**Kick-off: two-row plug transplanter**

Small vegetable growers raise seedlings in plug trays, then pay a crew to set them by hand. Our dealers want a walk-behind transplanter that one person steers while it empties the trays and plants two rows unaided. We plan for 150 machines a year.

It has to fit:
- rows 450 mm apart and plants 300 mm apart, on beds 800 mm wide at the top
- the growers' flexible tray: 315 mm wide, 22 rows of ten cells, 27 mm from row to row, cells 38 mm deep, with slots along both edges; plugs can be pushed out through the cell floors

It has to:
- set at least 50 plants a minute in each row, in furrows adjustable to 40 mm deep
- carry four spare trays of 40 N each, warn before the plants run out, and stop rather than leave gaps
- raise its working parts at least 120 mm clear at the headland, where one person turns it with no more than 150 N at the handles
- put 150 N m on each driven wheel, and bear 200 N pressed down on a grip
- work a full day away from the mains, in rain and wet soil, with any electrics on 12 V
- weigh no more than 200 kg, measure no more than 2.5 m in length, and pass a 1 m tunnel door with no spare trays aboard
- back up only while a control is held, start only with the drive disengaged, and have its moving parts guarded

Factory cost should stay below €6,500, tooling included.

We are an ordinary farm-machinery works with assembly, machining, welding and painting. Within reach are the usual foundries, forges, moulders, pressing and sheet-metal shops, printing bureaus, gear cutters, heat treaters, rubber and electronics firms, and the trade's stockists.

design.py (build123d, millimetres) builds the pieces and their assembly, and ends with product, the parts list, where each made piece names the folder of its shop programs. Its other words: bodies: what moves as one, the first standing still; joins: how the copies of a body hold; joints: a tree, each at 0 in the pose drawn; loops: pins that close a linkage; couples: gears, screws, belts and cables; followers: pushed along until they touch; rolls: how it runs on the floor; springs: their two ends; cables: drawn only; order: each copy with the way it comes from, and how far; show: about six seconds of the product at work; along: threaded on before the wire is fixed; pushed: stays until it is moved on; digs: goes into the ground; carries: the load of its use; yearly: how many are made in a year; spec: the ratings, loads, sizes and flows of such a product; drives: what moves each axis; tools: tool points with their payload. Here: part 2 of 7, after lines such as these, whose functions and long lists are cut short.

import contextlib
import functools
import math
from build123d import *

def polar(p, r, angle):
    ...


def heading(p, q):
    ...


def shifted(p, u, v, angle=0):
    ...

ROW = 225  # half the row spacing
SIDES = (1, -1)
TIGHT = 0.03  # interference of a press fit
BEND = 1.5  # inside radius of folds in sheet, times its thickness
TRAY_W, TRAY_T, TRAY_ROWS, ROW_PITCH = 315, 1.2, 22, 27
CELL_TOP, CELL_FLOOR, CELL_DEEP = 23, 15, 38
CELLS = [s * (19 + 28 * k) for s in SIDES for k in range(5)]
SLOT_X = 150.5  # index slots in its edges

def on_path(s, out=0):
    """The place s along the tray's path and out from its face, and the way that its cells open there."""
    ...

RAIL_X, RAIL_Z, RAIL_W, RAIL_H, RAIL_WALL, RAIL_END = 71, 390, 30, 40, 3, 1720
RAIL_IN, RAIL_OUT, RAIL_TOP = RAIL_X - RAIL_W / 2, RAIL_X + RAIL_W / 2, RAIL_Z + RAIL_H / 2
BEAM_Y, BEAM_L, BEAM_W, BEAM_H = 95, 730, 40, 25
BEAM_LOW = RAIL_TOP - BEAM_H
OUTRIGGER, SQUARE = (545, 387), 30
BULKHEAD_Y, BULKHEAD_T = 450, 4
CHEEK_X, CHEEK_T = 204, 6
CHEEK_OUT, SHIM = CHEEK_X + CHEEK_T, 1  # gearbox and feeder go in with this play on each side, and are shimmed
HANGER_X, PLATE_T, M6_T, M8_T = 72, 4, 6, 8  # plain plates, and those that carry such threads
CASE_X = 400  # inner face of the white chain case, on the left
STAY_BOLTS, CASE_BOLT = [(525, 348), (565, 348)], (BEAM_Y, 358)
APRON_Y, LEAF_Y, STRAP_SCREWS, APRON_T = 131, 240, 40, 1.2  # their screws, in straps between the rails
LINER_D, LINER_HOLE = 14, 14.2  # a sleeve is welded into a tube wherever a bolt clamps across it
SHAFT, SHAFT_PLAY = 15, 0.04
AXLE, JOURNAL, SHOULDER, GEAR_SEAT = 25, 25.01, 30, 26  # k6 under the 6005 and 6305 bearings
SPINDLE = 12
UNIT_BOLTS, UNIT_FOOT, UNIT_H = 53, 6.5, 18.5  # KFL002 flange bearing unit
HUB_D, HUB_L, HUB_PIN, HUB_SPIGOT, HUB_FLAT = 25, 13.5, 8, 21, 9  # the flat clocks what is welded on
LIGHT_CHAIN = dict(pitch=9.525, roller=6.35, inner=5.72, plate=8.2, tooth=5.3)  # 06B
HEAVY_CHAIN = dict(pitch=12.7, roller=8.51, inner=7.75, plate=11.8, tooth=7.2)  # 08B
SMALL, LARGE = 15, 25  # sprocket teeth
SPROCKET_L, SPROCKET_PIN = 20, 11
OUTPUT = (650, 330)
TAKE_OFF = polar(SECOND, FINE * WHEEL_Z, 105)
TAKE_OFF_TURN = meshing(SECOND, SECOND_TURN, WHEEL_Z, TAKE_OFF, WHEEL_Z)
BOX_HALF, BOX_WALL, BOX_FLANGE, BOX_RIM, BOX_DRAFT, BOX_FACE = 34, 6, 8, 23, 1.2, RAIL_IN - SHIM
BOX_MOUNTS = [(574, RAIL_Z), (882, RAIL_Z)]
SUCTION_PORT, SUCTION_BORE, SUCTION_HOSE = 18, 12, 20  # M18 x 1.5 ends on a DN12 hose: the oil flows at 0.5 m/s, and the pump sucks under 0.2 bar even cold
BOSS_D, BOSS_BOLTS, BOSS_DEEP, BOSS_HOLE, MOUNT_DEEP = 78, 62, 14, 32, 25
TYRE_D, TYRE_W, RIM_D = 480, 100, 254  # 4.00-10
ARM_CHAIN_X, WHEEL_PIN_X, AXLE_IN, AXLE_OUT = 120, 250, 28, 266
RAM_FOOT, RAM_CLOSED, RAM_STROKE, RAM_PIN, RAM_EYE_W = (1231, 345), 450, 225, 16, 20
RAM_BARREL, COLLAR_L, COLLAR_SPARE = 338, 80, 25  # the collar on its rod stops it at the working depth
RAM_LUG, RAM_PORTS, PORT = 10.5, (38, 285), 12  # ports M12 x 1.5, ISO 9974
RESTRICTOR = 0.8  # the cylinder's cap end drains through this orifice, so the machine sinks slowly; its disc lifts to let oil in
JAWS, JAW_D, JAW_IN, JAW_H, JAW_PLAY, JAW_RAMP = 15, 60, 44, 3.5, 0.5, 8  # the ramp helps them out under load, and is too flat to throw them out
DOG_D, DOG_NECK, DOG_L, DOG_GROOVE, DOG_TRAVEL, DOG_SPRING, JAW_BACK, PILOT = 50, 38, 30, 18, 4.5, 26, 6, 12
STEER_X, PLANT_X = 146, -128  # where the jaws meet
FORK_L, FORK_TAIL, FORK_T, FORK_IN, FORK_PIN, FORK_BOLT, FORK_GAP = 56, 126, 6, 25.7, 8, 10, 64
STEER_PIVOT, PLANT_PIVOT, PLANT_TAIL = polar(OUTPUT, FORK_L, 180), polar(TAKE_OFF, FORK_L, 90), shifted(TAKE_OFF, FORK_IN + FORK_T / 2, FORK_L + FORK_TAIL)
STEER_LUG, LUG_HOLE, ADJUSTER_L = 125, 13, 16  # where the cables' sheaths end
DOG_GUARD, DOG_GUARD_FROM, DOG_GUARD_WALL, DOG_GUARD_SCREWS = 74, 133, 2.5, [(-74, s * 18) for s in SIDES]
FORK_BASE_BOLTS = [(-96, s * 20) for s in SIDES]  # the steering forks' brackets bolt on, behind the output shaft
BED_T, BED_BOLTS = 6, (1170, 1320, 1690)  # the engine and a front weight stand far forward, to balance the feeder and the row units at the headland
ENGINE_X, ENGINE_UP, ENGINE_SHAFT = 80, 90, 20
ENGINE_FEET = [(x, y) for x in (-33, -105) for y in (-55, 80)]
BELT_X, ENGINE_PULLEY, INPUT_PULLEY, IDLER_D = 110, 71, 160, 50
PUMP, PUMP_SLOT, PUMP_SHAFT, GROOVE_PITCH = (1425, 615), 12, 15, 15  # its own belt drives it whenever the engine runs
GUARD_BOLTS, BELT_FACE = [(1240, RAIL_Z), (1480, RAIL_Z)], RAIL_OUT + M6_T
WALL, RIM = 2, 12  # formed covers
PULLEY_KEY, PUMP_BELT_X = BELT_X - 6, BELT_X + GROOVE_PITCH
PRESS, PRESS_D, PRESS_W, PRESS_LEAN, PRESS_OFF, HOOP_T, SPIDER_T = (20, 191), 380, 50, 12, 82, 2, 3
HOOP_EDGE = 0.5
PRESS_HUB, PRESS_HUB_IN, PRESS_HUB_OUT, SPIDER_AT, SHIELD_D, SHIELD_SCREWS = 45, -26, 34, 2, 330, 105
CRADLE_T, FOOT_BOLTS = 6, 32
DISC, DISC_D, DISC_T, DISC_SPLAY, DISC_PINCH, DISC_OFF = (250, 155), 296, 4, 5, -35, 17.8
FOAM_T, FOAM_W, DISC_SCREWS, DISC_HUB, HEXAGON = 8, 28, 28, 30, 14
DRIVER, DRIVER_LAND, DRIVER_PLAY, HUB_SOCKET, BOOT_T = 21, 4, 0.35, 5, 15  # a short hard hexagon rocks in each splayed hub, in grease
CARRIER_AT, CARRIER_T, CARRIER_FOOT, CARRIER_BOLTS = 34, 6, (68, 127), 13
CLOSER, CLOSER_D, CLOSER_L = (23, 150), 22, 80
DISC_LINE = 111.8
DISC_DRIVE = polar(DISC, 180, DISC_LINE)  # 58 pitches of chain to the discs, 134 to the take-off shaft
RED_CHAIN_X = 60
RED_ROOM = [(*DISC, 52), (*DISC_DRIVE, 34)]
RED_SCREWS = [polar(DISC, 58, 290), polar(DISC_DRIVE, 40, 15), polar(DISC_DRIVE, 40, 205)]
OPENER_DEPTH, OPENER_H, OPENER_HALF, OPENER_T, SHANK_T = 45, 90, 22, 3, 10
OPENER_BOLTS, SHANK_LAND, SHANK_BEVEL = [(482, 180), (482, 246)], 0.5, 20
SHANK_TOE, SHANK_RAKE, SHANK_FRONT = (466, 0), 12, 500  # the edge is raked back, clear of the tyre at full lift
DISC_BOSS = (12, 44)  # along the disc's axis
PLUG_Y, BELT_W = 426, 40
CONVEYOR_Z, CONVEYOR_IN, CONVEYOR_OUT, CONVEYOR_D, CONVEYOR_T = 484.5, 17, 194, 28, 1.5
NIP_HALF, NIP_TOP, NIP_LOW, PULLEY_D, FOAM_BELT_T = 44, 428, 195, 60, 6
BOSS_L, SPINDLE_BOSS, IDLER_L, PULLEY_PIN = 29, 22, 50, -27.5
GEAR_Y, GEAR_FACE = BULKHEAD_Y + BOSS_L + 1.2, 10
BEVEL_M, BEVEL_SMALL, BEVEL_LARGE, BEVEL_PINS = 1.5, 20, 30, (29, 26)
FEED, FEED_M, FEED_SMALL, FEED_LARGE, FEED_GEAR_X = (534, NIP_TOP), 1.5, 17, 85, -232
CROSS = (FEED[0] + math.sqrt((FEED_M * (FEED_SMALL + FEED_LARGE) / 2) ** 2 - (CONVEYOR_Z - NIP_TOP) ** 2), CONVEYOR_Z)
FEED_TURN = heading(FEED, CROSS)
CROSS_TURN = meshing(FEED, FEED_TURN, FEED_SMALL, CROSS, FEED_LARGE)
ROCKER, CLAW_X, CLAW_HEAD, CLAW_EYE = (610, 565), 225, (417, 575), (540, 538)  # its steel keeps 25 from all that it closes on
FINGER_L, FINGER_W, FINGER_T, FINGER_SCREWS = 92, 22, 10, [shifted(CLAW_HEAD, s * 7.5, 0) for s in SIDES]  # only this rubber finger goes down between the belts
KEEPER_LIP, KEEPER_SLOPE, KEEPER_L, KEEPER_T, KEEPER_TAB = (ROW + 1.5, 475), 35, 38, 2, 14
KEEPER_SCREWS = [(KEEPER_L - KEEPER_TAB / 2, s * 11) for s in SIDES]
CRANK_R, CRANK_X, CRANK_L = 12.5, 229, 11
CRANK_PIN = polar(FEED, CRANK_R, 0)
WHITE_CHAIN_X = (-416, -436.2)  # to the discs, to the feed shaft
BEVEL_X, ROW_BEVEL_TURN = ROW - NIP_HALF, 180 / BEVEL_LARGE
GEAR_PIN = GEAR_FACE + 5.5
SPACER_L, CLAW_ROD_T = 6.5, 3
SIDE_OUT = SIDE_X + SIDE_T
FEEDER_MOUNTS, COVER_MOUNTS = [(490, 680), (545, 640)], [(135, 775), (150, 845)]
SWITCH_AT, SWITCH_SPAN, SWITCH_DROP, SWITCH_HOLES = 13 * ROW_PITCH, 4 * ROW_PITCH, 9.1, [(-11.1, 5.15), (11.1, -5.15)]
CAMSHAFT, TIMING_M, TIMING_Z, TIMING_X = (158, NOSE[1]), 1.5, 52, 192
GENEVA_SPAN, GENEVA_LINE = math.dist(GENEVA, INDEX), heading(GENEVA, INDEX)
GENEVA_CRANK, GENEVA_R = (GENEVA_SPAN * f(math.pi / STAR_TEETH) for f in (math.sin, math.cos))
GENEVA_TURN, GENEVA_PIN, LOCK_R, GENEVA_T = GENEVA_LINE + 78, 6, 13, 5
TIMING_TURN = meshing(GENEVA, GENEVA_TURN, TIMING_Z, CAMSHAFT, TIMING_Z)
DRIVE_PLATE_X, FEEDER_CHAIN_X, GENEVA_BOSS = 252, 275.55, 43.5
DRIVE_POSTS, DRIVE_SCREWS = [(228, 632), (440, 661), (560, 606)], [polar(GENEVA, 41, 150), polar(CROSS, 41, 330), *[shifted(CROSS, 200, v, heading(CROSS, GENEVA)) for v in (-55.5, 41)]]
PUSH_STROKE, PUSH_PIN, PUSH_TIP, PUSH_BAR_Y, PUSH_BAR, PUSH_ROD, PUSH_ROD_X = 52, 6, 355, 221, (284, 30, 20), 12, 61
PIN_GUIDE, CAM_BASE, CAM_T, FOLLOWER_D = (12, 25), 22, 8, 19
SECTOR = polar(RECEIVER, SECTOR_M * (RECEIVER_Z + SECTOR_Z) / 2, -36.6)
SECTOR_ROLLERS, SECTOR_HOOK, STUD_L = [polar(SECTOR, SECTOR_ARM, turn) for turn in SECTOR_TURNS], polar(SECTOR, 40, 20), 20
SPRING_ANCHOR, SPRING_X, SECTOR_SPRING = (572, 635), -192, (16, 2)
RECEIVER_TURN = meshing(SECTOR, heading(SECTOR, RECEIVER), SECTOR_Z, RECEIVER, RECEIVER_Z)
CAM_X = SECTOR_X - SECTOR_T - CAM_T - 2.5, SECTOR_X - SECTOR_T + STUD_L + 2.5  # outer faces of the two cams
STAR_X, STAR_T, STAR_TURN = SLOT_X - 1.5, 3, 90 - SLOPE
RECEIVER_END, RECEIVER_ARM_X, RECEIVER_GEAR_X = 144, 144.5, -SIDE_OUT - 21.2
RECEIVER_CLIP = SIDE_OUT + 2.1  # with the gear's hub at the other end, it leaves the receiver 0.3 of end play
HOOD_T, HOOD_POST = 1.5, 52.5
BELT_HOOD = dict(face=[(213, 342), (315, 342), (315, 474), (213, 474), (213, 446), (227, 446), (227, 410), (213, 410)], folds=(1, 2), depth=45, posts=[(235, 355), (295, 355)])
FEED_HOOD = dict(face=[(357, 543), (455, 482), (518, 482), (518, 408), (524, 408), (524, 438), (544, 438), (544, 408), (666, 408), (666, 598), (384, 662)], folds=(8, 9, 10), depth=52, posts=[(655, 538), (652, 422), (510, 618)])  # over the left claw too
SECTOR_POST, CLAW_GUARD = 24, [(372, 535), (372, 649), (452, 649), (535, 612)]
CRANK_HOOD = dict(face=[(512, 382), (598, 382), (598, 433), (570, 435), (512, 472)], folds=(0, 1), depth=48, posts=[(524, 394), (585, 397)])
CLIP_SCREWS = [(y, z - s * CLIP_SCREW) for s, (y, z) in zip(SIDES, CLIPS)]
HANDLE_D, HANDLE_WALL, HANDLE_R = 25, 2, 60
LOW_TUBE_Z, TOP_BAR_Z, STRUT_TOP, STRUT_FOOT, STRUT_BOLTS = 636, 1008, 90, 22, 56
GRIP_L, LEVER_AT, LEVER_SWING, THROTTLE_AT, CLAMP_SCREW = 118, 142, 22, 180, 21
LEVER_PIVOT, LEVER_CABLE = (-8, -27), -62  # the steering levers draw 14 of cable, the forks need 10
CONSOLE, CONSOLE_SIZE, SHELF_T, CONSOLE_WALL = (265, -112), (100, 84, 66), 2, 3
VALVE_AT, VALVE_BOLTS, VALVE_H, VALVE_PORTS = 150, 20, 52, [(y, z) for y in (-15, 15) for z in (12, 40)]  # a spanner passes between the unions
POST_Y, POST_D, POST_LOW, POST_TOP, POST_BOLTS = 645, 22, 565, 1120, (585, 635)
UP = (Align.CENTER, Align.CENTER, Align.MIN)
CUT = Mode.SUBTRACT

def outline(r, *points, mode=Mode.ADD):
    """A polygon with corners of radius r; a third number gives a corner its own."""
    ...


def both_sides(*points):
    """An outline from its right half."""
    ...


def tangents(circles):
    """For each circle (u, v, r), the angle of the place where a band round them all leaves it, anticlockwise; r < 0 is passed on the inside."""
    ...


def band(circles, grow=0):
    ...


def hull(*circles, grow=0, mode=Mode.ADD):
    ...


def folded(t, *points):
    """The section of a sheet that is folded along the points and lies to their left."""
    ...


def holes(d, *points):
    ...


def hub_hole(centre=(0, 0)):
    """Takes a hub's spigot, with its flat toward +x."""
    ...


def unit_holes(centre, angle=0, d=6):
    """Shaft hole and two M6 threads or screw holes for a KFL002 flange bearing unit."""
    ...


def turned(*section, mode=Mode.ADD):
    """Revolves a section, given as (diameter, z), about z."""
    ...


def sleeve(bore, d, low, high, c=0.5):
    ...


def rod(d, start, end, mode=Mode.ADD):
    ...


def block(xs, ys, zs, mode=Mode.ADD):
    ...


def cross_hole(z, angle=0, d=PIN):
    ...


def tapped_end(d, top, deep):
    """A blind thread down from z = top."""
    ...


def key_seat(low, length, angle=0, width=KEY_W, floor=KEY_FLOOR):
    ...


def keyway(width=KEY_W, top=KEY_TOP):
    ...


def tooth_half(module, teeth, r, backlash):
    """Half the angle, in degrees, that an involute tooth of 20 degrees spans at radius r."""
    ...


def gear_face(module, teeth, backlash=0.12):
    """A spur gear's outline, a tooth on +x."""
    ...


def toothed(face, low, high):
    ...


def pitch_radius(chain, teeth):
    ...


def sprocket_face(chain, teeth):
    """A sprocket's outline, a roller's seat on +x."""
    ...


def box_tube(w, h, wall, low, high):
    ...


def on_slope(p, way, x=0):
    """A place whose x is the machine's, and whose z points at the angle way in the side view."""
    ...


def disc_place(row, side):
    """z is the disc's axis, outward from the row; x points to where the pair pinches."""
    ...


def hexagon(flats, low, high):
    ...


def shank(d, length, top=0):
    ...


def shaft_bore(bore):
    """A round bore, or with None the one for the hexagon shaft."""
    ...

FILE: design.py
def make_sprocket(teeth, bore=SHAFT):
    half = LIGHT_CHAIN["tooth"] / 2
    with BuildPart() as sprocket:
        toothed(sprocket_face(LIGHT_CHAIN, teeth), -half, half)
        sleeve(0, 30, 0, SPROCKET_L - half)
        shaft_bore(bore)
        cross_hole(SPROCKET_PIN)
    return sprocket.part


def make_wheel_sprocket():
    half = HEAVY_CHAIN["tooth"] / 2
    with BuildPart() as sprocket:
        toothed(sprocket_face(HEAVY_CHAIN, LARGE), -half, half)
        sleeve(0, 46, 0, 30 - half)
        shaft_bore(AXLE)
        keyway()
    return sprocket.part


def make_chain(chain, *wheels):
    """A closed chain round two sprockets (centre, teeth, angle of a roller's seat), in the side view's coordinates."""
    circles = [(*centre, pitch_radius(chain, teeth)) for centre, teeth, _ in wheels]
    leave, wraps = tangents(circles), []
    for k, (centre, teeth, turn) in enumerate(wheels):
        start, end = leave[k - 1] - 270 / teeth, leave[k] + 270 / teeth
        first = start + (turn - start) % (360 / teeth)
        seats = range(int((end - first) % 360 * teeth / 360) + 1)
        wraps.append([polar(centre, circles[k][2], first + n * 360 / teeth) for n in seats])
    rollers = []
    for wrap, after in zip(wraps, wraps[::-1]):
        run, way = math.dist(wrap[-1], after[0]), heading(wrap[-1], after[0])
        inner = run - 2 * chain["pitch"]
        count = round(inner / chain["pitch"])
        rollers += wrap + [polar(wrap[-1], chain["pitch"] + inner * n / count, way) for n in range(count + 1)]
    with BuildPart() as links:
        with BuildSketch(Plane.XY.offset(chain["inner"] / 2), Plane.XY.offset(-chain["inner"] / 2 - 2.5)):
            hull(*circles, grow=chain["plate"] / 2)
            hull(*circles, grow=-chain["plate"] / 2, mode=CUT)
        extrude(amount=2.5)
        with Locations(*rollers):
            Cylinder(chain["roller"] / 2, chain["inner"])
    return links.part


def make_bevel(teeth, mate, bore, pin):
    """A straight bevel gear, its apex at the origin."""
    r, z = BEVEL_M * teeth / 2, BEVEL_M * mate / 2
    cone = math.hypot(r, z)
    back, toe = r * cone / z, 1 - 7 / cone
    levels = [(h, (back + h) * math.radians(tooth_half(BEVEL_M, 2 * back / BEVEL_M, back + h, 0.25))) for h in (-1.4 * BEVEL_M, 0, BEVEL_M)]
    heel = [Vector(r + h * z / cone, s * w, z - h * r / cone) for s in SIDES for h, w in levels[::s]]
    root = (2 * (r - 1.25 * BEVEL_M * z / cone), z + 1.25 * BEVEL_M * r / cone)
    with BuildPart() as gear:
        turned((0, toe * root[1]), (toe * root[0], toe * root[1]), root, (24, root[1] + 1.5), (24, pin + 4.5), (0, pin + 4.5))
        with PolarLocations(0, teeth):
            add(Solid.make_loft([Wire.make_polygon([p * f for p in heel]) for f in (1, toe)], ruled=True))
        shaft_bore(bore)
        cross_hole(pin)
    return gear.part


def make_belt(span, d, thick):
    with BuildPart() as belt:
        with BuildSketch():
            hull((0, 0, d / 2), (span, 0, d / 2), grow=thick)
            hull((0, 0, d / 2), (span, 0, d / 2), mode=CUT)
        extrude(amount=BELT_W / 2, both=True)
    return belt.part


def make_v_belt(*wheels):
    wheels = list(wheels)
    with BuildPart() as belt:  # section A, 13 x 8
        with BuildSketch():
            hull(*wheels, grow=3)
        extrude(amount=6.5, both=True)
        with BuildSketch():
            hull(*wheels, grow=-5)
        extrude(amount=6.5, both=True, mode=CUT)
        for s in SIDES:
            add(Solid.make_loft([Pos(0, 0, s * z) * band(wheels, grow) for grow, z in ((-5, 3.6), (3.55, 6.7))], ruled=True), mode=CUT)
    return belt.part


def v_groove(d, z=0):
    return [(d + 6, z - 6.5), (d - 18, z - 2.15), (d - 18, z + 2.15), (d + 6, z + 6.5)]


def make_engine_pulley():
    d, end = ENGINE_PULLEY, GROOVE_PITCH + 9
    with BuildPart() as pulley:
        turned((ENGINE_SHAFT, -9), (d + 6, -9), *v_groove(d), *v_groove(d, GROOVE_PITCH), (d + 6, end), (ENGINE_SHAFT, end))
        keyway(5, 12.3)
        rod(6, (0, 0, GROOVE_PITCH), (0, 40, GROOVE_PITCH), CUT)
    return pulley.part


def make_v_pulley(d, bore, key, top):
    with BuildPart() as pulley:
        web = [(d - 30, 9), (d - 30, 3), (46, 3)] if d > 100 else [(46, 9)]
        turned((bore, -9), (d + 6, -9), *v_groove(d), (d + 6, 9), *web, (46, 22), (bore, 22))
        keyway(key, top)
        rod(6, (0, 0, 15.5), (0, 24, 15.5), CUT)
    return pulley.part


def make_idler_wheel():
    with BuildPart() as wheel:
        turned((16.1, -7), (IDLER_D, -7), (IDLER_D, 7), (16.1, 7), (16.1, 4.1), (22.1, 4.1), (22.1, -4.1), (16.1, -4.1))
    return wheel.part


def make_idler_hub():
    with BuildPart() as hub:
        turned((8.2, -9.5), (16, -9.5), (16, -4), (22, -4), (22, 4), (16, 4), (16, 7.5), (8.2, 7.5))
    return hub.part


def make_cam_follower():
    with BuildPart() as follower:  # KR19: the roller stands on z = 0, the M8 stud points down
        turned((0, 0), (13, 0), (13, 1), (FOLLOWER_D, 1), (FOLLOWER_D, 12), (0, 12))
        shank(8, STUD_L)
    return follower.part


def make_tyre():
    r, half = TYRE_D / 2, TYRE_W / 2
    side = [(RIM_D, 32), (RIM_D + 30, 38), (350, half), (416, half - 4), (444, 26)]
    with BuildPart() as tyre:
        with BuildSketch(Plane.XZ):
            outline(0, *[(d / 2, s * z, 12 * (d == 350)) for s in SIDES for d, z in side[::s]])
        revolve(axis=Axis.Z)
        with BuildPart(mode=Mode.PRIVATE) as lug:
            with BuildSketch(Plane.YZ.offset(195)):
                outline(0, (-14, -6), (4, -6), (36, half - 9), (18, half - 9))
            extrude(amount=60)
            Cylinder(r, TYRE_W, mode=Mode.INTERSECT)
            split(bisect_by=Plane((r, 0, 18), z_dir=(-2, 0, -1)))
        for lugs, start in ((lug.part, 0), (lug.part.mirror(Plane.XY), 11.25)):
            with PolarLocations(0, 16, start_angle=start):
                add(lugs)
    return tyre.part


def make_rim():
    with BuildPart() as rim:
        lip = [(RIM_D - 6, 32), (RIM_D - 6, 36), (RIM_D + 16, 40), (RIM_D + 16, 37), (RIM_D, 32)]
        turned((38, 2), (120, 2), (200, -10), (RIM_D - 6, -10), *lip, *[(d, -z) for d, z in lip[::-1]], (RIM_D - 6, -13), (200, -13), (120, -1), (38, -1))
        sleeve(AXLE + 0.1, 38, -50, 38)
        cross_hole(WHEEL_PIN_X - ROW, 0, 8.5)
        for s in SIDES:
            block((s * 17, s * 20), (-12, 12), (12, 40), CUT)
    return rim.part


def make_engine():
    up = Plane(origin=(-55, 0, ENGINE_UP), x_dir=(1, 0, 0), z_dir=(0, *polar((0, 0), 1, 25)))
    with BuildPart() as engine:
        block((-108, -6), (-40, 64), (11, 158))
        fillet(engine.edges().filter_by(Axis.X), 15)
        with BuildSketch():
            outline(5, (-117, -68), (-21, -68), (-21, 93), (-117, 93))
            holes(9, *ENGINE_FEET)
        extrude(amount=12)
        with Locations(up.location):
            Cylinder(35, 124, align=UP)
            with Locations(*[(0, 0, 84 + 8 * k) for k in range(5)]):
                Box(90, 84, 2.5)  # cooling fins
            with Locations((0, 0, 135)):
                Box(84, 76, 24)  # head
            with Locations((0, 0, 156)):
                Box(70, 54, 20)  # valve cover
        rod(26, (-40, 130, 160), (-40, 130, 205))
        block((-84, -4), (100, 200), (200, 275))  # silencer
        fillet(engine.faces().sort_by(Axis.Z)[-1].edges(), 10)
        block((-100, -20), (-25, 45), (150, 198))  # tank bracket
        rod(76, (-8, 0, ENGINE_UP), (0, 0, ENGINE_UP))
        rod(ENGINE_SHAFT + 0.1, (-28, 0, ENGINE_UP), (1, 0, ENGINE_UP), CUT)
    return engine.part


def make_engine_covers():
    with BuildPart() as covers:
        for grow, deep, mode in ((0, 64, Mode.ADD), (-2, 62, CUT)):
            with BuildSketch(Plane.YZ.offset(-108)):
                hull((0, ENGINE_UP + 6, 82), (*polar((0, ENGINE_UP), 110, 25), 46), grow=grow)
            extrude(amount=-deep, mode=mode)
        with Locations(Location((-172, 0, ENGINE_UP), (0, -90, 0))):
            Cylinder(68, 36, align=UP)  # recoil starter
            with PolarLocations(46, 12):
                with Locations((0, 0, 36)):
                    Box(28, 8, 10, mode=CUT)
        block((-200, -184), (-72, -32), (ENGINE_UP + 46, ENGINE_UP + 62))  # pull handle
        block((-172, -108), (95, 190), (178, 272))  # air cleaner
        fillet(covers.faces().sort_by(Axis.Z)[-1].edges(), 12)
    return covers.part


def make_engine_tank():
    with BuildPart() as tank:
        with BuildSketch(Plane.XY.offset(198)):
            outline(26, (-190, -90), (-12, -90), (-12, 88), (-190, 88))
        extrude(amount=82)
        fillet(tank.faces().sort_by(Axis.Z)[-1].edges(), 16)
        rod(50, (-100, -10, 278), (-100, -10, 294))  # filler cap
    return tank.part


def make_engine_shaft():
    with BuildPart() as shaft:
        sleeve(0, ENGINE_SHAFT, -27.8, 56, 1)
        with BuildSketch(Plane.YZ.offset(7)):
            with Locations((0, 38)):
                SlotOverall(25, 5, rotation=90)
        extrude(amount=5, mode=CUT)
    return shaft.part


def ram_eye(x, way):
    rod(32, (x, -RAM_EYE_W / 2, 0), (x, RAM_EYE_W / 2, 0))
    block((x, x + way * 21), (-RAM_EYE_W / 2, RAM_EYE_W / 2), (-12.8, 12.8))
    rod(RAM_PIN + 0.2, (x, -20, 0), (x, 20, 0), CUT)


def make_ram_barrel():
    with BuildPart() as barrel:
        rod(42, (20, 0, 0), (RAM_BARREL, 0, 0))
        for x in RAM_PORTS:
            rod(21, (x, 0, 0), (x, 0, 31))
            rod(PORT, (x, 0, 19), (x, 0, 31), CUT)
        rod(32, (34, 0, 0), (60 + RAM_STROKE, 0, 0), CUT)
        rod(20.1, (RAM_STROKE, 0, 0), (RAM_BARREL, 0, 0), CUT)
        ram_eye(0, 1)
    return barrel.part


def make_ram_rod():
    with BuildPart() as ram:
        rod(31.9, (34, 0, 0), (60, 0, 0))
        rod(20, (50, 0, 0), (RAM_CLOSED - 18, 0, 0))
        rod(27, (RAM_BARREL + 0.5, 0, 0), (RAM_CLOSED - 20, 0, 0))  # fine thread for the collar
        ram_eye(RAM_CLOSED, -1)
    return ram.part


def make_depth_collar():
    with BuildPart() as collar:
        sleeve(27.04, 38, 0, COLLAR_L, 1)
        with PolarLocations(20, 8):
            Cylinder(3, COLLAR_L, align=UP, mode=CUT)
    return collar.part


def make_clevis_pin():
    with BuildPart() as pin:
        turned((0, 4), (25, 4), (25, 0), (RAM_PIN - 0.05, 0), (RAM_PIN - 0.05, -33.3), (15.2, -33.3), (15.2, -34.4), (RAM_PIN - 0.05, -34.4), (RAM_PIN - 0.05, -37), (14, -38), (0, -38))
    return pin.part


def make_pump():
    with BuildPart() as pump:
        with BuildSketch():
            hull((BOSS_BOLTS / 2, 0, 8), (0, 0, 28), (-BOSS_BOLTS / 2, 0, 8), (0, 0, 28))
            holes(6.6, *[(s * BOSS_BOLTS / 2, 0) for s in SIDES])
        extrude(amount=8)
        with BuildSketch():
            outline(8, (-24, -28), (24, -28), (24, 50), (-24, 50))
        extrude(amount=68)
        rod(30, (0, 0, -14), (0, 0, 0))
        turned((0, -14), (PUMP_SHAFT + 0.1, -14), (PUMP_SHAFT + 0.1, 29.9), (24.1, 29.9), (24.1, 36.1), (0, 36.1), mode=CUT)
        for s, d in zip(SIDES, (PORT, SUCTION_PORT)):
            rod(d, (s * 12, 20, 52), (s * 25, 20, 52), CUT)
    return pump.part


def make_pump_rotor():
    end = RAIL_OUT - PUMP_BELT_X - 9
    with BuildPart() as rotor:
        turned((0, end), (PUMP_SHAFT - 0.02, end), (PUMP_SHAFT - 0.02, 30), (24, 30), (24, 36), (0, 36))
        key_seat(end + 3, 25, width=5, floor=4.5)
    return rotor.part


def make_strainer():
    half = [(SUCTION_BORE, 62), (SUCTION_HOSE + 4, 62), (SUCTION_HOSE + 4, 40), (33, 40), (35, 38)]
    with BuildPart() as strainer:
        turned(*half, *[(d, -z) for d, z in half[::-1]])
    return strainer.part


def make_shift_control():
    with BuildPart() as control:
        with BuildSketch():
            hull((0, VALVE_BOLTS, 8), (0, 0, 19), (0, -VALVE_BOLTS, 8), (0, 0, 19))
        extrude(amount=16)
        turned((0, 16), (10, 16), (10, 22.2), (20, 22.2), (18, 25), (0, 25))
        rod(10, (-12, 27, 9), (-12, 0, 9))  # socket for the cable's sheath
        for s in SIDES:
            rod(6, (0, s * VALVE_BOLTS, 0), (0, s * VALVE_BOLTS, 14), CUT)
    return control.part


def make_shift_lever():
    with BuildPart() as lever:
        with BuildSketch(Plane.XY.offset(16.1)):
            hull((0, 0, 14), (-62, 0, 5))
            holes(10.1, (0, 0))
        extrude(amount=6)
        with Locations((-66, 0, 19.1)):
            Sphere(13)
    return lever.part


def make_interlock():
    with BuildPart() as module:
        with BuildSketch():
            outline(3, (-8, -8), (8, -8), (8, 12), (-8, 12))
            holes(5.5, (0, 0))
        extrude(amount=3)
        block((-18, 18), (10, 60), (0, 20))
        fillet(module.faces().sort_by(Axis.Z)[-1].edges(), 2)
    return module.part


def make_valve():
    with BuildPart() as valve:
        with BuildSketch():
            outline(4, (-21, -28), (21, -28), (21, 28), (-21, 28))
        extrude(amount=VALVE_H)
        for s in SIDES:
            rod(6, (0, s * VALVE_BOLTS, 0), (0, s * VALVE_BOLTS, 16), CUT)
        turned((0, 20), (16.1, 20), (16.1, 26.1), (12.1, 26.1), (12.1, VALVE_H), (0, VALVE_H), mode=CUT)
        for y, z in VALVE_PORTS:
            rod(PORT, (-22, y, z), (-10, y, z), CUT)
    return valve.part


def make_valve_knob():
    with BuildPart() as knob:
        turned((0, 20.1), (16, 20.1), (16, 26), (12, 26), *[(d, VALVE_H + z) for d, z in ((12, 1), (24, 2), (26, 6), (46, 8), (48, 16), (42, 22), (0, 22))])
        with PolarLocations(27, 6):
            with Locations((0, 0, VALVE_H + 15)):
                Cylinder(8, 20, mode=CUT)
    return knob.part


def make_screw_plug():
    with BuildPart() as plug:
        sleeve(0, 17, 0, 3)
        shank(PORT, 9)
        extrude(*hexagon(6, -4, 3), mode=CUT)
    return plug.part


def make_breather():
    with BuildPart() as plug:
        extrude(*hexagon(17, 0, 6))
        turned((0, 6), (10, 6), (10, 9), (18, 9), (18, 15), (14, 17), (0, 17))
        shank(PORT, 9)
    return plug.part


def make_hose_union():
    with BuildPart() as union:
        extrude(*hexagon(17, 0, 6))
        turned((0, -9), (PORT, -9), (PORT, 0), (PORT, 24), (0, 24))
        rod(5, (0, 0, -9), (0, 0, 24), CUT)
    return union.part


def make_banjo():
    with BuildPart() as banjo:
        sleeve(0, 19, 0, 14, 1)
        extrude(*hexagon(17, 14, 19))
        rod(11, (0, 0, 7), (28, 0, 7))
        shank(PORT, 9)
        rod(5, (0, 0, -9), (0, 0, 9), CUT)
        rod(5, (0, 0, 7), (28, 0, 7), CUT)
    return banjo.part


def make_restrictor_banjo():
    with BuildPart() as banjo:
        add(make_banjo())
        sleeve(RESTRICTOR, 6, -3, -2, 0)  # the loose disc in its bolt, on its seat
    return banjo.part


def make_suction_banjo():
    with BuildPart() as banjo:
        sleeve(0, 29, 0, 26, 1)
        extrude(*hexagon(24, 26, 32))
        rod(SUCTION_HOSE + 4, (0, 0, 13), (42, 0, 13))
        shank(SUCTION_PORT, 11)
        rod(SUCTION_BORE, (0, 0, -11), (0, 0, 20), CUT)
        rod(SUCTION_BORE, (0, 0, 13), (42, 0, 13), CUT)
    return banjo.part


def make_tube_plug(d):
    with BuildPart() as plug:
        turned((0, 3), (d - 3, 3), (d, 1.5), (d, 0), (d - 3.9, 0), (d - 3.9, -10), (d - 5, -11), (d - 8, -11), (d - 8, 0), (0, 0))
    return plug.part


def make_tapping_screw():
    with BuildPart() as screw:
        turned((0, -9.5), (2.9, -7.2), (2.9, 0), (5.5, 0), (5.5, 1.4), (3.6, 2.4), (0, 2.4))
    return screw.part


def make_grip():
    with BuildPart() as grip:
        with BuildSketch(Plane.XZ):
            outline(0, (0, 0), (0, 8), (20, 8, 11), (20, -16, 6), (16, -24, 10), (17.5, -65, 60), (15.5, 8 - GRIP_L, 3), (19, 4 - GRIP_L), (19, -GRIP_L), (HANDLE_D / 2 - 0.2, -GRIP_L), (HANDLE_D / 2 - 0.2, 0))
        revolve(axis=Axis.Z)
    return grip.part


def clamp_ears(half, way):
    """Slits a collar on the handle, which runs along y, and gives it ears for an M5 screw."""
    block((-8, 8), (-half, half), (way * 14, way * (CLAMP_SCREW + 6)))
    block((-0.75, 0.75), (-half, half), (0, way * 40), CUT)
    rod(5.5, (0, 0, way * CLAMP_SCREW), (9, 0, way * CLAMP_SCREW), CUT)
    rod(5, (0, 0, way * CLAMP_SCREW), (-9, 0, way * CLAMP_SCREW), CUT)
    rod(HANDLE_D, (0, -30, 0), (0, 30, 0), CUT)


def make_lever_holder():
    with BuildPart() as holder:
        with BuildSketch(Plane.YZ):
            outline(5, (-22, -14), (-24, -40), (6, -50), (12, -12))
        extrude(amount=11, both=True)
        rod(34, (0, -12, 0), (0, 12, 0))
        clamp_ears(12, 1)
        block((-7.2, 7.2), (-30, 7), (-60, -17), CUT)
        rod(6, (-11, *LEVER_PIVOT), (11, *LEVER_PIVOT))
        block((-5, 5), (9, 18), (LEVER_CABLE, -14))
        rod(12, (0, 7, LEVER_CABLE), (0, 28, LEVER_CABLE))  # socket for the cable's sheath
        rod(5.2, (0, 7, LEVER_CABLE), (0, 28, LEVER_CABLE), CUT)
    return holder.part


def make_steering_lever():
    with BuildPart() as lever:
        with BuildSketch(Plane.YZ):
            outline(5, (-1, -20), (-16, -21, 8), (-60, -50, 60), (-165, -80), (-166, -92), (-60, -64, 60), (-26, -50, 6), (-10, -69), (7, -68, 0), (7, -56, 0), (1, -42, 0))
            holes(6.1, LEVER_PIVOT)
        extrude(amount=7, both=True)
    return lever.part


def make_throttle():
    with BuildPart() as throttle:
        rod(34, (0, -8, 0), (0, 8, 0))
        turned((0, 13), (44, 13), (48, 28), (10, 28), (10, 34.2), (24, 34.2), (20, 38), (0, 39))
        clamp_ears(8, -1)
    return throttle.part


def make_throttle_lever():
    with BuildPart() as lever:
        with BuildSketch(Plane.XY.offset(28.1)):
            hull((0, 0, 20), (34, -50, 7))
            holes(10.1, (0, 0))
        extrude(amount=6)
    return lever.part


def make_reverse_button():
    with BuildPart() as button:
        rod(34, (0, -8, 0), (0, 8, 0))
        block((10, 22), (-8, 8), (-7, 7))
        rod(20, (28.5, 8, 0), (28.5, -48, 0))
        rod(14, (28.5, -48, 0), (28.5, -54, 0))
        clamp_ears(8, 1)
    return button.part


def make_forward_switch():
    with BuildPart() as switch:
        extrude(*hexagon(17, 0, 7))
        sleeve(0, 15, 6, 20, 1)
        shank(PORT, 12)
        rod(5, (0, 0, -12), (0, 0, BOX_HALF - 0.8 - BOX_FACE))
    return switch.part


def make_knob():
    with BuildPart() as knob:
        with BuildSketch(Plane.XZ):
            outline(0, (0, 0), (7.5, 0), (10, 32, 10), (17, 42, 6), (15, 58, 10), (0, 58))
        revolve(axis=Axis.Z)
        block((-5, 5), (-2.5, 2.5), (0, 25), CUT)
    return knob.part


def make_lever_switch():
    with BuildPart() as switch:
        with BuildSketch():
            Rectangle(27.8, 15.9)
            holes(3.1, *SWITCH_HOLES)
        extrude(amount=10.3)
        with BuildSketch(Plane.XY.offset(3)):
            outline(0, (-12.5, 7), (-10.5, 7), (-10.5, 8.6), (38.5, 10.1), (38.5, 10.6), (-12.5, 9.1))
        extrude(amount=4.4)
    return switch.part


def make_battery():
    with BuildPart() as battery:
        Box(58, 97, 43, align=UP)
        fillet(battery.edges().filter_by(Axis.Y), 2)
    return battery.part


def make_meter():
    with BuildPart() as meter:
        with BuildSketch():
            RectangleRounded(82, 50, 6)
        extrude(amount=4)
        block((-34, 34), (-18, 18), (2.5, 3.5), CUT)
        block((-33, 33), (-17, 17), (3.5, 4), CUT)
        block((-35, 35), (-20, 20), (-22, 0))
        for s in SIDES:  # catches
            block((s * 35, s * 35.6), (-5, 5), (-8, -CONSOLE_WALL))
    return meter.part


def make_meter_window():
    with BuildPart() as window:
        block((-34, 34), (-18, 18), (2.5, 3.5))
        block((-16, 28), (-12, 12), (2.5, 3.5), CUT)
    return window.part


def make_rocker_switch():
    with BuildPart() as switch:
        block((-10.5, 10.5), (-7.5, 7.5), (0, 2))
        block((-9.5, 9.5), (-6.35, 6.35), (-11, 0))
        block((-3.9, 3.9), (-2.4, 2.4), (-17, -11))
        with BuildSketch(Plane.XZ):
            outline(0, (-8.3, 2), (8.3, 2), (8.3, 5), (-8.3, 3))
        extrude(amount=5, both=True)
        for s in SIDES:  # catches
            block((s * 9.5, s * 10.1), (-3, 3), (-6, -SHELF_T - 0.05))
    return switch.part


def make_tray(first):
    """The tray that lies along the path from its row first, row by row."""
    with BuildPart() as row:
        Box(TRAY_W, ROW_PITCH - 0.2, TRAY_T)
        for s in SIDES:
            block((s * (SLOT_X - 3.5), s * (SLOT_X + 3.5)), (-5.5, 5.5), (-1, 1), CUT)
        with Locations(*[(x, 0, -CELL_DEEP) for x in CELLS]):
            Cone(CELL_FLOOR / 2, CELL_TOP / 2 + 1, CELL_DEEP, align=UP)
            Cylinder(PUSH_PIN / 2 + 1, 2, align=UP, mode=CUT)
        with Locations(*[(x, 0, 1 - CELL_DEEP) for x in CELLS]):
            Cone(CELL_FLOOR / 2 - 1, CELL_TOP / 2, CELL_DEEP, align=UP, mode=CUT)
    return Part(Compound([row.part.solid().moved(on_slope(*on_path((first + k + 0.5) * ROW_PITCH))) for k in range(TRAY_ROWS)]).wrapped)


def make_seedling(high, plug=CELL_TOP - 1, spread=0):
    with BuildPart() as plant:
        with Locations((0, 0, 1 - CELL_DEEP)):
            Cone(CELL_FLOOR / 2 - 1, plug / 2, CELL_DEEP - 3, align=UP)
        block((-1.2, 1.2), (-1.2, 1.2), (-4, high))
        for s, lean, foot in ((1, 16, high - 22), (-1, -12, high - 3)):
            with BuildSketch(Location((0, 0, foot), (90 + lean, 0, -s * spread))):
                outline(0, (-1, 0), (1, 0), *[(s * 4 + u, v) for u, v in ((8, 12), (9, 26), (3, 38), (-3, 38), (-9, 26), (-8, 12))])
            extrude(amount=0.4, both=True)
    return plant.part


def make_seedlings():
    """One row of plugs with their plants."""
    return Part(Compound([make_seedling(60 + k * 7 % 24).solid().moved(Pos(x, 0, 0)) for k, x in enumerate(CELLS)]).wrapped)


# ---------------------------------------------------------------- main frame
def make_rail():
    with BuildPart() as rail:  # along z, from the beam; y is up
        start = BEAM_Y + BEAM_W / 2
        box_tube(RAIL_W, RAIL_H, RAIL_WALL, 0, RAIL_END - start)
        for y, _ in BOX_MOUNTS + GUARD_BOLTS:
            rod(LINER_HOLE, (-20, 0, y - start), (20, 0, y - start), CUT)
        for y in BED_BOLTS:
            rod(LINER_HOLE, (0, -25, y - start), (0, 25, y - start), CUT)
    return rail.part


def make_rail_strap():
    with BuildPart() as strap:
        with BuildSketch():
            Rectangle(2 * RAIL_IN, 20)
            holes(5, *[(s * STRAP_SCREWS, 0) for s in SIDES])
        extrude(amount=-M8_T)
    return strap.part


def make_beam():
    with BuildPart() as beam:
        box_tube(BEAM_W, BEAM_H, 3, -BEAM_L / 2, BEAM_L / 2)
        for s in SIDES:
            for x in (STRUT_BOLTS, ROW - FOOT_BOLTS, ROW + FOOT_BOLTS):
                rod(LINER_HOLE, (0, -20, s * x), (0, 20, s * x), CUT)
            for x in (ROW - 3 * FOOT_BOLTS, ROW + 3 * FOOT_BOLTS):
                rod(9, (0, -20, s * x), (0, 20, s * x), CUT)
    return beam.part


def make_square_tube(length):
    with BuildPart() as tube:
        box_tube(SQUARE, SQUARE, 3, 0, length)
    return tube.part


def make_bulkhead():
    with BuildPart() as plate:
        with BuildSketch(Plane.XZ):
            outline(6, *both_sides((RAIL_IN - 0.2, 385, 0), (RAIL_IN - 0.2, RAIL_TOP, 0), (RAIL_OUT + 0.2, RAIL_TOP, 0), (RAIL_OUT + 0.2, 372, 0), (ROW - 85, 320, 20), (ROW - 85, 100), (ROW + 85, 100), (ROW + 85, 476), (ROW + 36, 476), (ROW + 36, 500)))  # its top hides the belt gears
            for s in SIDES:
                row = s * ROW
                holes(SPINDLE_BOSS + 0.2, (s * CONVEYOR_IN, CONVEYOR_Z), *[(row + k * NIP_HALF, NIP_TOP) for k in SIDES])
                with Locations(*[(row + k * NIP_HALF, NIP_LOW) for k in SIDES]):
                    SlotCenterToCenter(8, 6.6, rotation=90, mode=CUT)  # belt tension
                with Locations((s * CONVEYOR_OUT, CONVEYOR_Z), *[(row + k * CLOSER[0], CLOSER[1]) for k in SIDES]):
                    SlotCenterToCenter(4, 6.6, mode=CUT)
                holes(9, *[(row + k * CARRIER_FOOT[0], CARRIER_FOOT[1] + v * CARRIER_BOLTS) for k in SIDES for v in SIDES])
                holes(8.2, *[(s * x, z) for x, z in BELT_HOOD["posts"]])
                outline(12, (row - 50, 272), (row + 50, 272), (row + 50, 330), (row - 50, 330), mode=CUT)  # lets soil out
        extrude(amount=-BULKHEAD_T)
    return plate.part

def make_cheek():
    front = BULKHEAD_Y + BULKHEAD_T
    with BuildPart() as cheek:
        with BuildSketch(Plane.YZ):
            # Its lower leg is a deep rib on the bulkhead, and carries the opener's draft
            outline(10, (front, 160, 0), (500, 160), (585, 275), (585, 375), (742, 462), (742, 686), (668, 686), (668, 655, 4), (470, 702), (470, 660), (496, 645), (496, 375, 4), (front, 375, 0))
            unit_holes(FEED)
            unit_holes(CROSS)
            holes(19, TAKE_OFF)
            holes(17, ROCKER)
            holes(8, SECTOR, PLANT_TAIL)
            holes(5, *[shifted(OUTPUT, *p) for p in DOG_GUARD_SCREWS])
            holes(6, SPRING_ANCHOR)
            holes(6.6, CLIP_SCREWS[1])
            holes(8.2, DRIVE_POSTS[2], *FEED_HOOD["posts"], *CRANK_HOOD["posts"])
            holes(9, *[shifted(OUTPUT, *p) for p in FORK_BASE_BOLTS])
            holes(9, *OPENER_BOLTS, *FEEDER_MOUNTS, *[(POST_Y, z) for z in POST_BOLTS])
        extrude(amount=CHEEK_T)
    return cheek.part


def make_hanger():
    with BuildPart() as hanger:
        with BuildSketch(Plane.YZ):
            hull(*RED_ROOM, grow=RIM)
            outline(0, (160, RAIL_Z - RAIL_H / 2), (160, 330), (250, 200), (275, RAIL_Z - RAIL_H / 2))
            unit_holes(DISC)
            unit_holes(DISC_DRIVE, DISC_LINE)
            holes(5, *RED_SCREWS)
        extrude(amount=PLATE_T)
    return hanger.part


def make_boss(bore, d, length):
    with BuildPart() as boss:
        sleeve(bore, d, 0, length)
    return boss.part


def make_threaded_post(length):
    with BuildPart() as post:
        turned((0, -3), (7.8, -3), (7.8, 0), (16, 0), (16, length - 0.5), (15, length), (0, length))
        tapped_end(8, length, 18)
    return post.part


def make_hood(face, folds, depth, posts, flip=1):
    """Its outer face is z = 0."""
    face, reach = [Vector(u, flip * v) for u, v in face], (BEND + 1) * HOOD_T
    with BuildPart() as hood:
        with BuildSketch():
            outline(0, *[tuple(p)[:2] for p in face[::flip]])
            holes(9, *[(u, flip * v) for u, v in posts])
        extrude(amount=-HOOD_T)
        for k in folds:
            a, b = (face[k], face[(k + 1) % len(face)])[::flip]
            way = (b - a).normalized()
            with BuildSketch(Plane(b - way, x_dir=way.cross(Vector(0, 0, 1)), z_dir=-way)):
                folded(HOOD_T, (reach, -depth), (reach, 0), (-1, 0))
            extrude(amount=(b - a).length - 2)
    return hood.part


def make_stay_plate():
    with BuildPart() as plate:
        with BuildSketch(Plane.YZ):
            outline(6, (511, 335), (579, 335), (579, 362), (565, 405), (525, 405), (511, 362))
            holes(8, *STAY_BOLTS)
            holes(12, OUTRIGGER)  # vent
        extrude(amount=M8_T)
    return plate.part


def make_case_bracket():
    with BuildPart() as bracket:
        with BuildSketch(Plane.XZ.offset(-BEAM_Y)):
            folded(PLATE_T, (-BEAM_L / 2 + 25, BEAM_LOW), (-CASE_X, BEAM_LOW), (-CASE_X, CASE_BOLT[1] - 14))
        extrude(amount=14, both=True)
        rod(9, (-CASE_X, *CASE_BOLT), (6 - CASE_X, *CASE_BOLT), CUT)
    return bracket.part


def make_shaft_guard():
    with BuildPart() as guard:
        sleeve(41, 45, 0, CASE_X - CHEEK_OUT - UNIT_H - 3, 0)
    return guard.part


def make_fork_strap(reach):
    """Two of these carry a clutch fork's pivot, so far in from what they are welded to."""
    with BuildPart() as strap:
        with BuildSketch():
            outline(0, (reach, -32), (reach, -5), (6, 10, 10), (-10, 10, 9.5), (-10, -14, 12))
            holes(FORK_BOLT + 0.1, (0, 0))
        extrude(amount=M8_T / 2, both=True)
    return strap.part


def make_fork_base():
    half = FORK_GAP / 2 + M8_T
    with BuildPart() as base:  # about the output shaft
        with BuildSketch():
            outline(3, (-108, -half), (-FORK_L - 4, -half), (-FORK_L - 4, half), (-108, half))
            holes(8, *FORK_BASE_BOLTS)
        extrude(amount=M8_T)
    return base.part


def make_cable_lug(hole=8, half=10):
    with BuildPart() as lug:
        with BuildSketch():
            outline(6, (-half, 0, 0), (half, 0, 0), (half, LUG_HOLE + half), (-half, LUG_HOLE + half))
            holes(hole, (0, LUG_HOLE))
        extrude(amount=M8_T / 2, both=True)
    return lug.part


def make_opener_lug():
    with BuildPart() as lug:
        with BuildSketch(Plane.YZ):
            outline(8, (BULKHEAD_Y + BULKHEAD_T, 160, 0), (498, 163), (498, 262), (BULKHEAD_Y + BULKHEAD_T, 268, 0))
            holes(8, *OPENER_BOLTS)
        extrude(amount=ROW - SHANK_T / 2 - CHEEK_OUT)
    return lug.part


def make_leaf_plate():
    with BuildPart() as plate:
        with BuildSketch(Plane.YZ):
            folded(APRON_T, (LEAF_Y - 10, RAIL_TOP), (260, RAIL_TOP), (266, 474), (399, 496))
        extrude(amount=196, both=True)
        for s in SIDES:
            rod(5.5, (s * STRAP_SCREWS, LEAF_Y, RAIL_TOP), (s * STRAP_SCREWS, LEAF_Y, RAIL_TOP + 2), CUT)
    return plate.part


def make_apron():
    rise, foot = 38, (148, RAIL_TOP)
    with BuildPart() as apron:
        with BuildSketch(Plane.YZ):
            folded(APRON_T, (APRON_Y - 11, RAIL_TOP), foot, polar(foot, 84, rise))
        extrude(amount=228, both=True)
        for s in SIDES:
            rod(5.5, (s * STRAP_SCREWS, APRON_Y, RAIL_TOP), (s * STRAP_SCREWS, APRON_Y, RAIL_TOP + 2), CUT)
        with BuildSketch(Plane(on_slope(foot, rise + 90))):
            outline(5, (-22, -90), (22, -90), (10, -48), (-10, -48))
        extrude(amount=3, both=True, mode=CUT)
    return apron.part


# ---------------------------------------------------------------- shafts and hubs
def make_shaft(start, end, *pins):
    """A cross shaft from x = start to end, with cross holes at (x, angle)."""
    with BuildPart() as shaft:
        sleeve(0, SHAFT - SHAFT_PLAY, start, end, 1)
        for x, angle in pins:
            cross_hole(x, angle)
    return shaft.part


def make_feed_shaft():
    bevels = [(s * (BEVEL_X - BEVEL_PINS[1]), ROW_BEVEL_TURN) for s in SIDES]
    return make_shaft(WHITE_CHAIN_X[1] - 18, CRANK_X + CRANK_L - 0.5, (WHITE_CHAIN_X[1] - SPROCKET_PIN, 0), (FEED_GEAR_X - GEAR_PIN, FEED_TURN), *bevels, (CRANK_X + CRANK_L / 2, 90))


def make_conveyor_shaft():
    return make_shaft(FEED_GEAR_X - 22, FEEDER_CHAIN_X + 3, (FEED_GEAR_X - GEAR_PIN, CROSS_TURN), *[(x + CAM_T + HUB_PIN, 0) for x in CAM_X], (CONVEYOR_IN + BEVEL_PINS[1], ROW_BEVEL_TURN), (FEEDER_CHAIN_X - SPROCKET_PIN, 0))


def make_rocker_shaft():
    return make_shaft(-CLAW_X - 5, CLAW_X + 5, *[(s * (CLAW_X - HUB_PIN), 0) for s in SIDES])


def make_take_off_extension():
    return make_shaft(WHITE_CHAIN_X[1] - 18, PLANT_X - JAW_H - PILOT - 1.5, *[(x - SPROCKET_PIN, 0) for x in WHITE_CHAIN_X], (PLANT_X - 24, TAKE_OFF_TURN))


def make_disc_countershaft():
    return make_shaft(WHITE_CHAIN_X[0] - 17.5, HANGER_X + PLATE_T + UNIT_H + 1, (WHITE_CHAIN_X[0] - SPROCKET_PIN, 0), (RED_CHAIN_X - SPROCKET_PIN, 0))


def make_camshaft():
    return make_shaft(-SIDE_OUT - UNIT_H - 2, TIMING_X + 22, (-CAM_T / 2 - HUB_PIN, 0), (TIMING_X + GEAR_PIN, TIMING_TURN))


def make_index_shaft():
    return make_shaft(-SIDE_OUT - 3, TIMING_X + HUB_L, *[(s * (STAR_X - HUB_PIN), STAR_TURN) for s in SIDES], (TIMING_X - 1 + HUB_PIN, GENEVA_LINE))


def make_receiver_shaft():
    with BuildPart() as shaft:
        add(make_shaft(RECEIVER_GEAR_X - 1, RECEIVER_CLIP + 5, (RECEIVER_GEAR_X + GEAR_PIN, RECEIVER_TURN), *[(s * (RECEIVER_ARM_X - HUB_PIN), 0) for s in SIDES]))
        turned((14.3, RECEIVER_CLIP), (SHAFT, RECEIVER_CLIP), (SHAFT, RECEIVER_CLIP + 1.1), (14.3, RECEIVER_CLIP + 1.1), mode=CUT)  # DIN 471
    return shaft.part


def make_hexagon_shaft():
    with BuildPart() as shaft:
        with BuildSketch():
            RegularPolygon(HEXAGON / 2, 6, major_radius=False, rotation=30)
        extrude(amount=ROW + 40, both=True)
        cross_hole(RED_CHAIN_X - SPROCKET_PIN)
    return shaft.part


def make_hub():
    with BuildPart() as hub:
        turned((SHAFT, -3), (HUB_SPIGOT - 0.2, -3), (HUB_SPIGOT - 0.2, 0), (HUB_D, 0), (HUB_D, HUB_L - 0.5), (HUB_D - 1, HUB_L), (SHAFT + 1, HUB_L), (SHAFT, HUB_L - 0.5))
        block((HUB_FLAT, HUB_D), (-HUB_D, HUB_D), (-3, 0), CUT)
        cross_hole(HUB_PIN)  # drilled after welding, in a jig that locates on the plate
    return hub.part


def make_gear(module, teeth, bore, hub, web=False):
    with BuildPart() as gear:
        toothed(gear_face(module, teeth), 0, GEAR_FACE)
        turned((0, 0), (hub, 0), (hub, GEAR_FACE + 9.5), (hub - 1, GEAR_FACE + 10), (0, GEAR_FACE + 10))
        turned((0, 0), (bore + 1, 0), (bore, 0.5), (bore, GEAR_FACE + 10), (0, GEAR_FACE + 10), mode=CUT)
        cross_hole(GEAR_PIN)
        if web:  # for the Geneva pin
            rod(GENEVA_PIN - TIGHT, (GENEVA_CRANK, 0, 0), (GENEVA_CRANK, 0, GEAR_FACE), CUT)
    return gear.part


# ---------------------------------------------------------------- conveyors, vertical belts and claws
def flanged(d, lip, bore):
    half = BELT_W / 2 + 0.5
    return [(bore, -half - 2), (d + 2 * lip, -half - 2), (d + 2 * lip, -half), (d, -half), (d, half), (d + 2 * lip, half), (d + 2 * lip, half + 2), (bore, half + 2)]


def make_belt_pulley():
    with BuildPart() as pulley:
        turned((SPINDLE, PULLEY_PIN - 5), (24, PULLEY_PIN - 5), *flanged(PULLEY_D, 3, 24)[:-1], (SPINDLE, BELT_W / 2 + 2.5))
        cross_hole(PULLEY_PIN)
    return pulley.part


def make_spindle(end):
    with BuildPart() as spindle:
        sleeve(0, SPINDLE - SHAFT_PLAY, PULLEY_PIN - 5, end, 1)
        for z in (PULLEY_PIN, GEAR_Y + GEAR_PIN - PLUG_Y, FEED[0] - BEVEL_PINS[0] - PLUG_Y):
            if z < end:
                cross_hole(z)
    return spindle.part


def make_roller_stud(length):
    with BuildPart() as stud:  # its foot, z = 0, is drawn against the bulkhead
        turned((0, 0), (SHAFT, 0), (SHAFT, -length), (14.3, -length), (14.3, -length - 1.1), (SHAFT, -length - 1.1), (SHAFT, -length - 3.5), (SHAFT - 1, -length - 4), (0, -length - 4))
        tapped_end(6, 0, 15)
    return stud.part


def make_conveyor_roller():
    end = CROSS[0] - 17 - PLUG_Y
    with BuildPart() as roller:
        turned(*flanged(CONVEYOR_D, 1.5, 0)[:-1], (SPINDLE - SHAFT_PLAY, 22.5), (SPINDLE - SHAFT_PLAY, end - 1), (SPINDLE - 2, end), (0, end))
        cross_hole(GEAR_Y + GEAR_PIN - PLUG_Y)
        cross_hole(CROSS[0] - BEVEL_PINS[0] - PLUG_Y)
    return roller.part


def make_idler(d, lip):
    front = BULKHEAD_Y - PLUG_Y - 0.2
    with BuildPart() as idler:
        turned((SHAFT + 0.2, front - IDLER_L + 0.4), (22, front - IDLER_L + 0.4), *flanged(d, lip, 22), (22, front), (SHAFT + 0.2, front))
    return idler.part


def make_claw():
    y, z = CLAW_HEAD
    with BuildPart() as claw:
        with BuildSketch(Plane.YZ):
            hull((*ROCKER, 19), (*CLAW_EYE, 11))
            outline(6, (*polar(CLAW_EYE, 10, 70), 0), (y + 18, z + 9, 30), (y - 15, z + 9), (y - 15, z - 9), (y + 14, z - 9, 20), (*polar(CLAW_EYE, 10, 250), 0))
            hub_hole(ROCKER)
            holes(6.1, CLAW_EYE)
            holes(5, *FINGER_SCREWS)
        extrude(amount=PLATE_T)
    return claw.part


def make_claw_finger():
    half = FINGER_W / 2
    with BuildPart() as finger:  # it buckles under 10 N; z = 0 against the claw
        with BuildSketch():
            outline(3, *both_sides((half, -FINGER_L), (half + 5, -12), (half + 5, 9)))
            holes(5.5, *[(y - CLAW_HEAD[0], 0) for y, _ in FINGER_SCREWS])
        extrude(amount=FINGER_T)
    return finger.part


def make_keeper():
    with BuildPart() as flap:  # x runs up the slope from its lip
        with BuildSketch():
            outline(2, (0, -18), (KEEPER_L, -18), (KEEPER_L, 18), (0, 18))
            holes(4.5, *KEEPER_SCREWS)
        extrude(amount=KEEPER_T)
    return flap.part


def make_keeper_tab():
    half = BULKHEAD_Y - PLUG_Y
    with BuildPart() as tab:
        with BuildSketch():
            outline(0, (KEEPER_L - KEEPER_TAB, -half), (KEEPER_L, -half), (KEEPER_L, half), (KEEPER_L - KEEPER_TAB, half))
            holes(4, *KEEPER_SCREWS)
        extrude(amount=-3)
    return tab.part


def make_claw_guard():
    with BuildPart() as guard:  # closes the slot between the right cheek and the drive plate
        with BuildSketch(Plane.YZ.offset(DRIVE_PLATE_X)):
            folded(HOOD_T, *CLAW_GUARD)
        extrude(amount=CHEEK_OUT + 2 - DRIVE_PLATE_X)
    return guard.part


def make_crank():
    with BuildPart() as crank:
        sleeve(SHAFT, 38, 0, CRANK_L)
        cross_hole(CRANK_L / 2, 90)
        rod(6, (CRANK_R, 0, 0), (CRANK_R, 0, CRANK_L), CUT)
    return crank.part


def make_claw_rod():
    span = math.dist(CRANK_PIN, CLAW_EYE)
    with BuildPart() as link:
        with BuildSketch():
            hull((0, 0, 9), (span, 0, 9))
            holes(8.1, (0, 0), (span, 0))
        extrude(amount=CLAW_ROD_T)
    return link.part


# ---------------------------------------------------------------- planting discs and openers
def disc_screws():
    return [polar((0, 0), DISC_SCREWS, 120 * k) for k in range(3)]


def make_disc():
    with BuildPart() as disc:
        with BuildSketch():
            Circle(DISC_D / 2)
            holes(37, (0, 0))
            holes(5.5, *disc_screws())
        extrude(amount=DISC_T)
    return disc.part


def make_disc_backing():
    with BuildPart() as plate:
        with BuildSketch():
            Circle(110)
            holes(36.5, (0, 0))
            holes(5.5, *disc_screws())
        extrude(amount=2)
    return plate.part


def make_disc_hub():
    end, journal = DISC_BOSS[1], DISC_HUB - 0.06
    with BuildPart() as hub:
        turned((0, -5), (70, -5), (70, 0), (36, 0), (36, 9.9), (journal, 9.9), (journal, end + 0.2), (28.6, end + 0.2), (28.6, end + 1.8), (journal, end + 1.8), (journal, end + 4), (journal - 2, end + 5), (25, end + 5), (25, HUB_SOCKET), (0, HUB_SOCKET))
        with BuildSketch():
            RegularPolygon((DRIVER + DRIVER_PLAY) / 2, 6, major_radius=False, rotation=30)
        extrude(amount=HUB_SOCKET, both=True, mode=CUT)
        for p in disc_screws():
            rod(5, (*p, -5), (*p, 0), CUT)
    return hub.part


def make_disc_driver():
    with BuildPart() as driver:  # the two of a row stand back to back
        with BuildSketch():
            RegularPolygon(DRIVER / 2, 6, major_radius=False, rotation=30)
        extrude(amount=DRIVER_LAND / 2, both=True)
        turned((0, 0.1 - DISC_OFF), (27, 0.1 - DISC_OFF), (28, 0.6 - DISC_OFF), (28, -7.5), (20, -7.5), (20, 0), (0, 0))
        shaft_bore(None)
    return driver.part


def make_carrier():
    place = disc_place(0, 1) * Pos(0, 0, CARRIER_AT)
    plane = Plane(place)

    def at(y, z):
        x = plane.origin.X - ((y - plane.origin.Y) * plane.z_dir.Y + (z - plane.origin.Z) * plane.z_dir.Z) / plane.z_dir.X
        return tuple(plane.to_local_coords(Vector(x, y, z)))[:2]

    face = BULKHEAD_Y - M8_T - CARRIER_T * plane.z_dir.Y
    with BuildPart() as carrier:
        with BuildSketch():
            Circle(28)
            outline(0, at(DISC[0], DISC[1] - 27), at(face, CARRIER_FOOT[1] - 19), at(face, CARRIER_FOOT[1] + 19), at(DISC[0], DISC[1] + 27))
            holes(44.3, (0, 0))
        extrude(amount=CARRIER_T)
    return carrier.part


def make_carrier_foot():
    with BuildPart() as foot:
        with BuildSketch():
            outline(4, (-33, -24), (13, -24), (13, 24), (-33, 24))
            holes(8, *[(0, s * CARRIER_BOLTS) for s in SIDES])
        extrude(amount=M8_T / 2, both=True)
    return foot.part


def make_plain_roller(d, length):
    with BuildPart() as roller:
        sleeve(0, d, 0.2, length - 0.2)
        rod(SHAFT + 0.2, (0, 0, 0), (0, 0, length), CUT)
    return roller.part


def make_shank(ground=True):
    with BuildPart() as blade:
        with BuildSketch():
            knee = (SHANK_FRONT - SHANK_TOE[0]) / math.tan(math.radians(SHANK_RAKE))
            outline(0, (430, 0), SHANK_TOE, (SHANK_FRONT, knee), (SHANK_FRONT, 308, 8), (464, 308, 8), (456, 160), (456, 95, 5), (430, 90))
            with Locations(*[(y, z + OPENER_DEPTH / 2) for y, z in OPENER_BOLTS]):
                SlotCenterToCenter(OPENER_DEPTH, 8.3, rotation=90, mode=CUT)  # down to work, up for the road
        extrude(amount=SHANK_T / 2, both=True)
        if ground:  # the cutting edge, bevelled from both sides
            with BuildSketch(Plane(Pos(*SHANK_TOE) * Rot(0, 0, -SHANK_RAKE) * Plane.XZ.location)):
                for s in SIDES:
                    front, back = [polar((0, s * SHANK_LAND), reach, 180 - s * SHANK_BEVEL) for reach in (-0.5, 17)]
                    outline(0, *[front, (front[0], back[1]), back][::s])
            extrude(amount=260, both=True, mode=CUT)
    return blade.part


def make_wing():
    with BuildPart() as wing:  # x across the row, z up
        with BuildSketch():
            folded(OPENER_T, (SHANK_T / 2, 450), (OPENER_HALF, 405), (OPENER_HALF, 275))
        extrude(amount=OPENER_H / 2, both=True)
        fillet(wing.faces().sort_by(Axis.Y)[0].edges().filter_by(Axis.X), 20)
    return wing.part


# ---------------------------------------------------------------- press wheels and scrapers
def shield_screws():
    return [polar((0, 0), SHIELD_SCREWS, 90 + 120 * k) for k in range(3)]


def make_hoop():
    with BuildPart() as hoop:
        with BuildSketch(Plane.XZ):  # strip with rolled edges
            with Locations(((PRESS_D - HOOP_T) / 2, 0)):
                RectangleRounded(HOOP_T, PRESS_W, HOOP_EDGE)
        revolve(axis=Axis.Z)
    return hoop.part


def make_spider():
    r = PRESS_D / 2 - HOOP_T
    with BuildPart() as spider:
        with BuildSketch():
            Circle(r - 0.1)
            with PolarLocations(0, 6):
                outline(10, (52, -14), (148, -68), (176, 0, 80), (148, 68), (52, 14), mode=CUT)
            holes(PRESS_HUB + 0.3, (0, 0))
            holes(4, *shield_screws())
        extrude(amount=SPIDER_T)
    return spider.part


def make_press_hub():
    low, high, seat = PRESS_HUB_IN, PRESS_HUB_OUT, 34.98  # N7 round the 6202 bearings
    with BuildPart() as hub:
        turned((PRESS_HUB - 1, low), (PRESS_HUB, low + 0.5), (PRESS_HUB, high - 0.5), (PRESS_HUB - 1, high), (36, high), (seat, high - 0.5), (seat, high - 11), (30, high - 11), (30, low + 11), (seat, low + 11), (seat, low + 0.5), (36, low))
    return hub.part


def make_shield():
    with BuildPart() as shield:
        with BuildSketch():
            Circle(SHIELD_D / 2)
            holes(58, (0, 0))
            holes(4.5, *shield_screws())
        extrude(amount=3)
    return shield.part
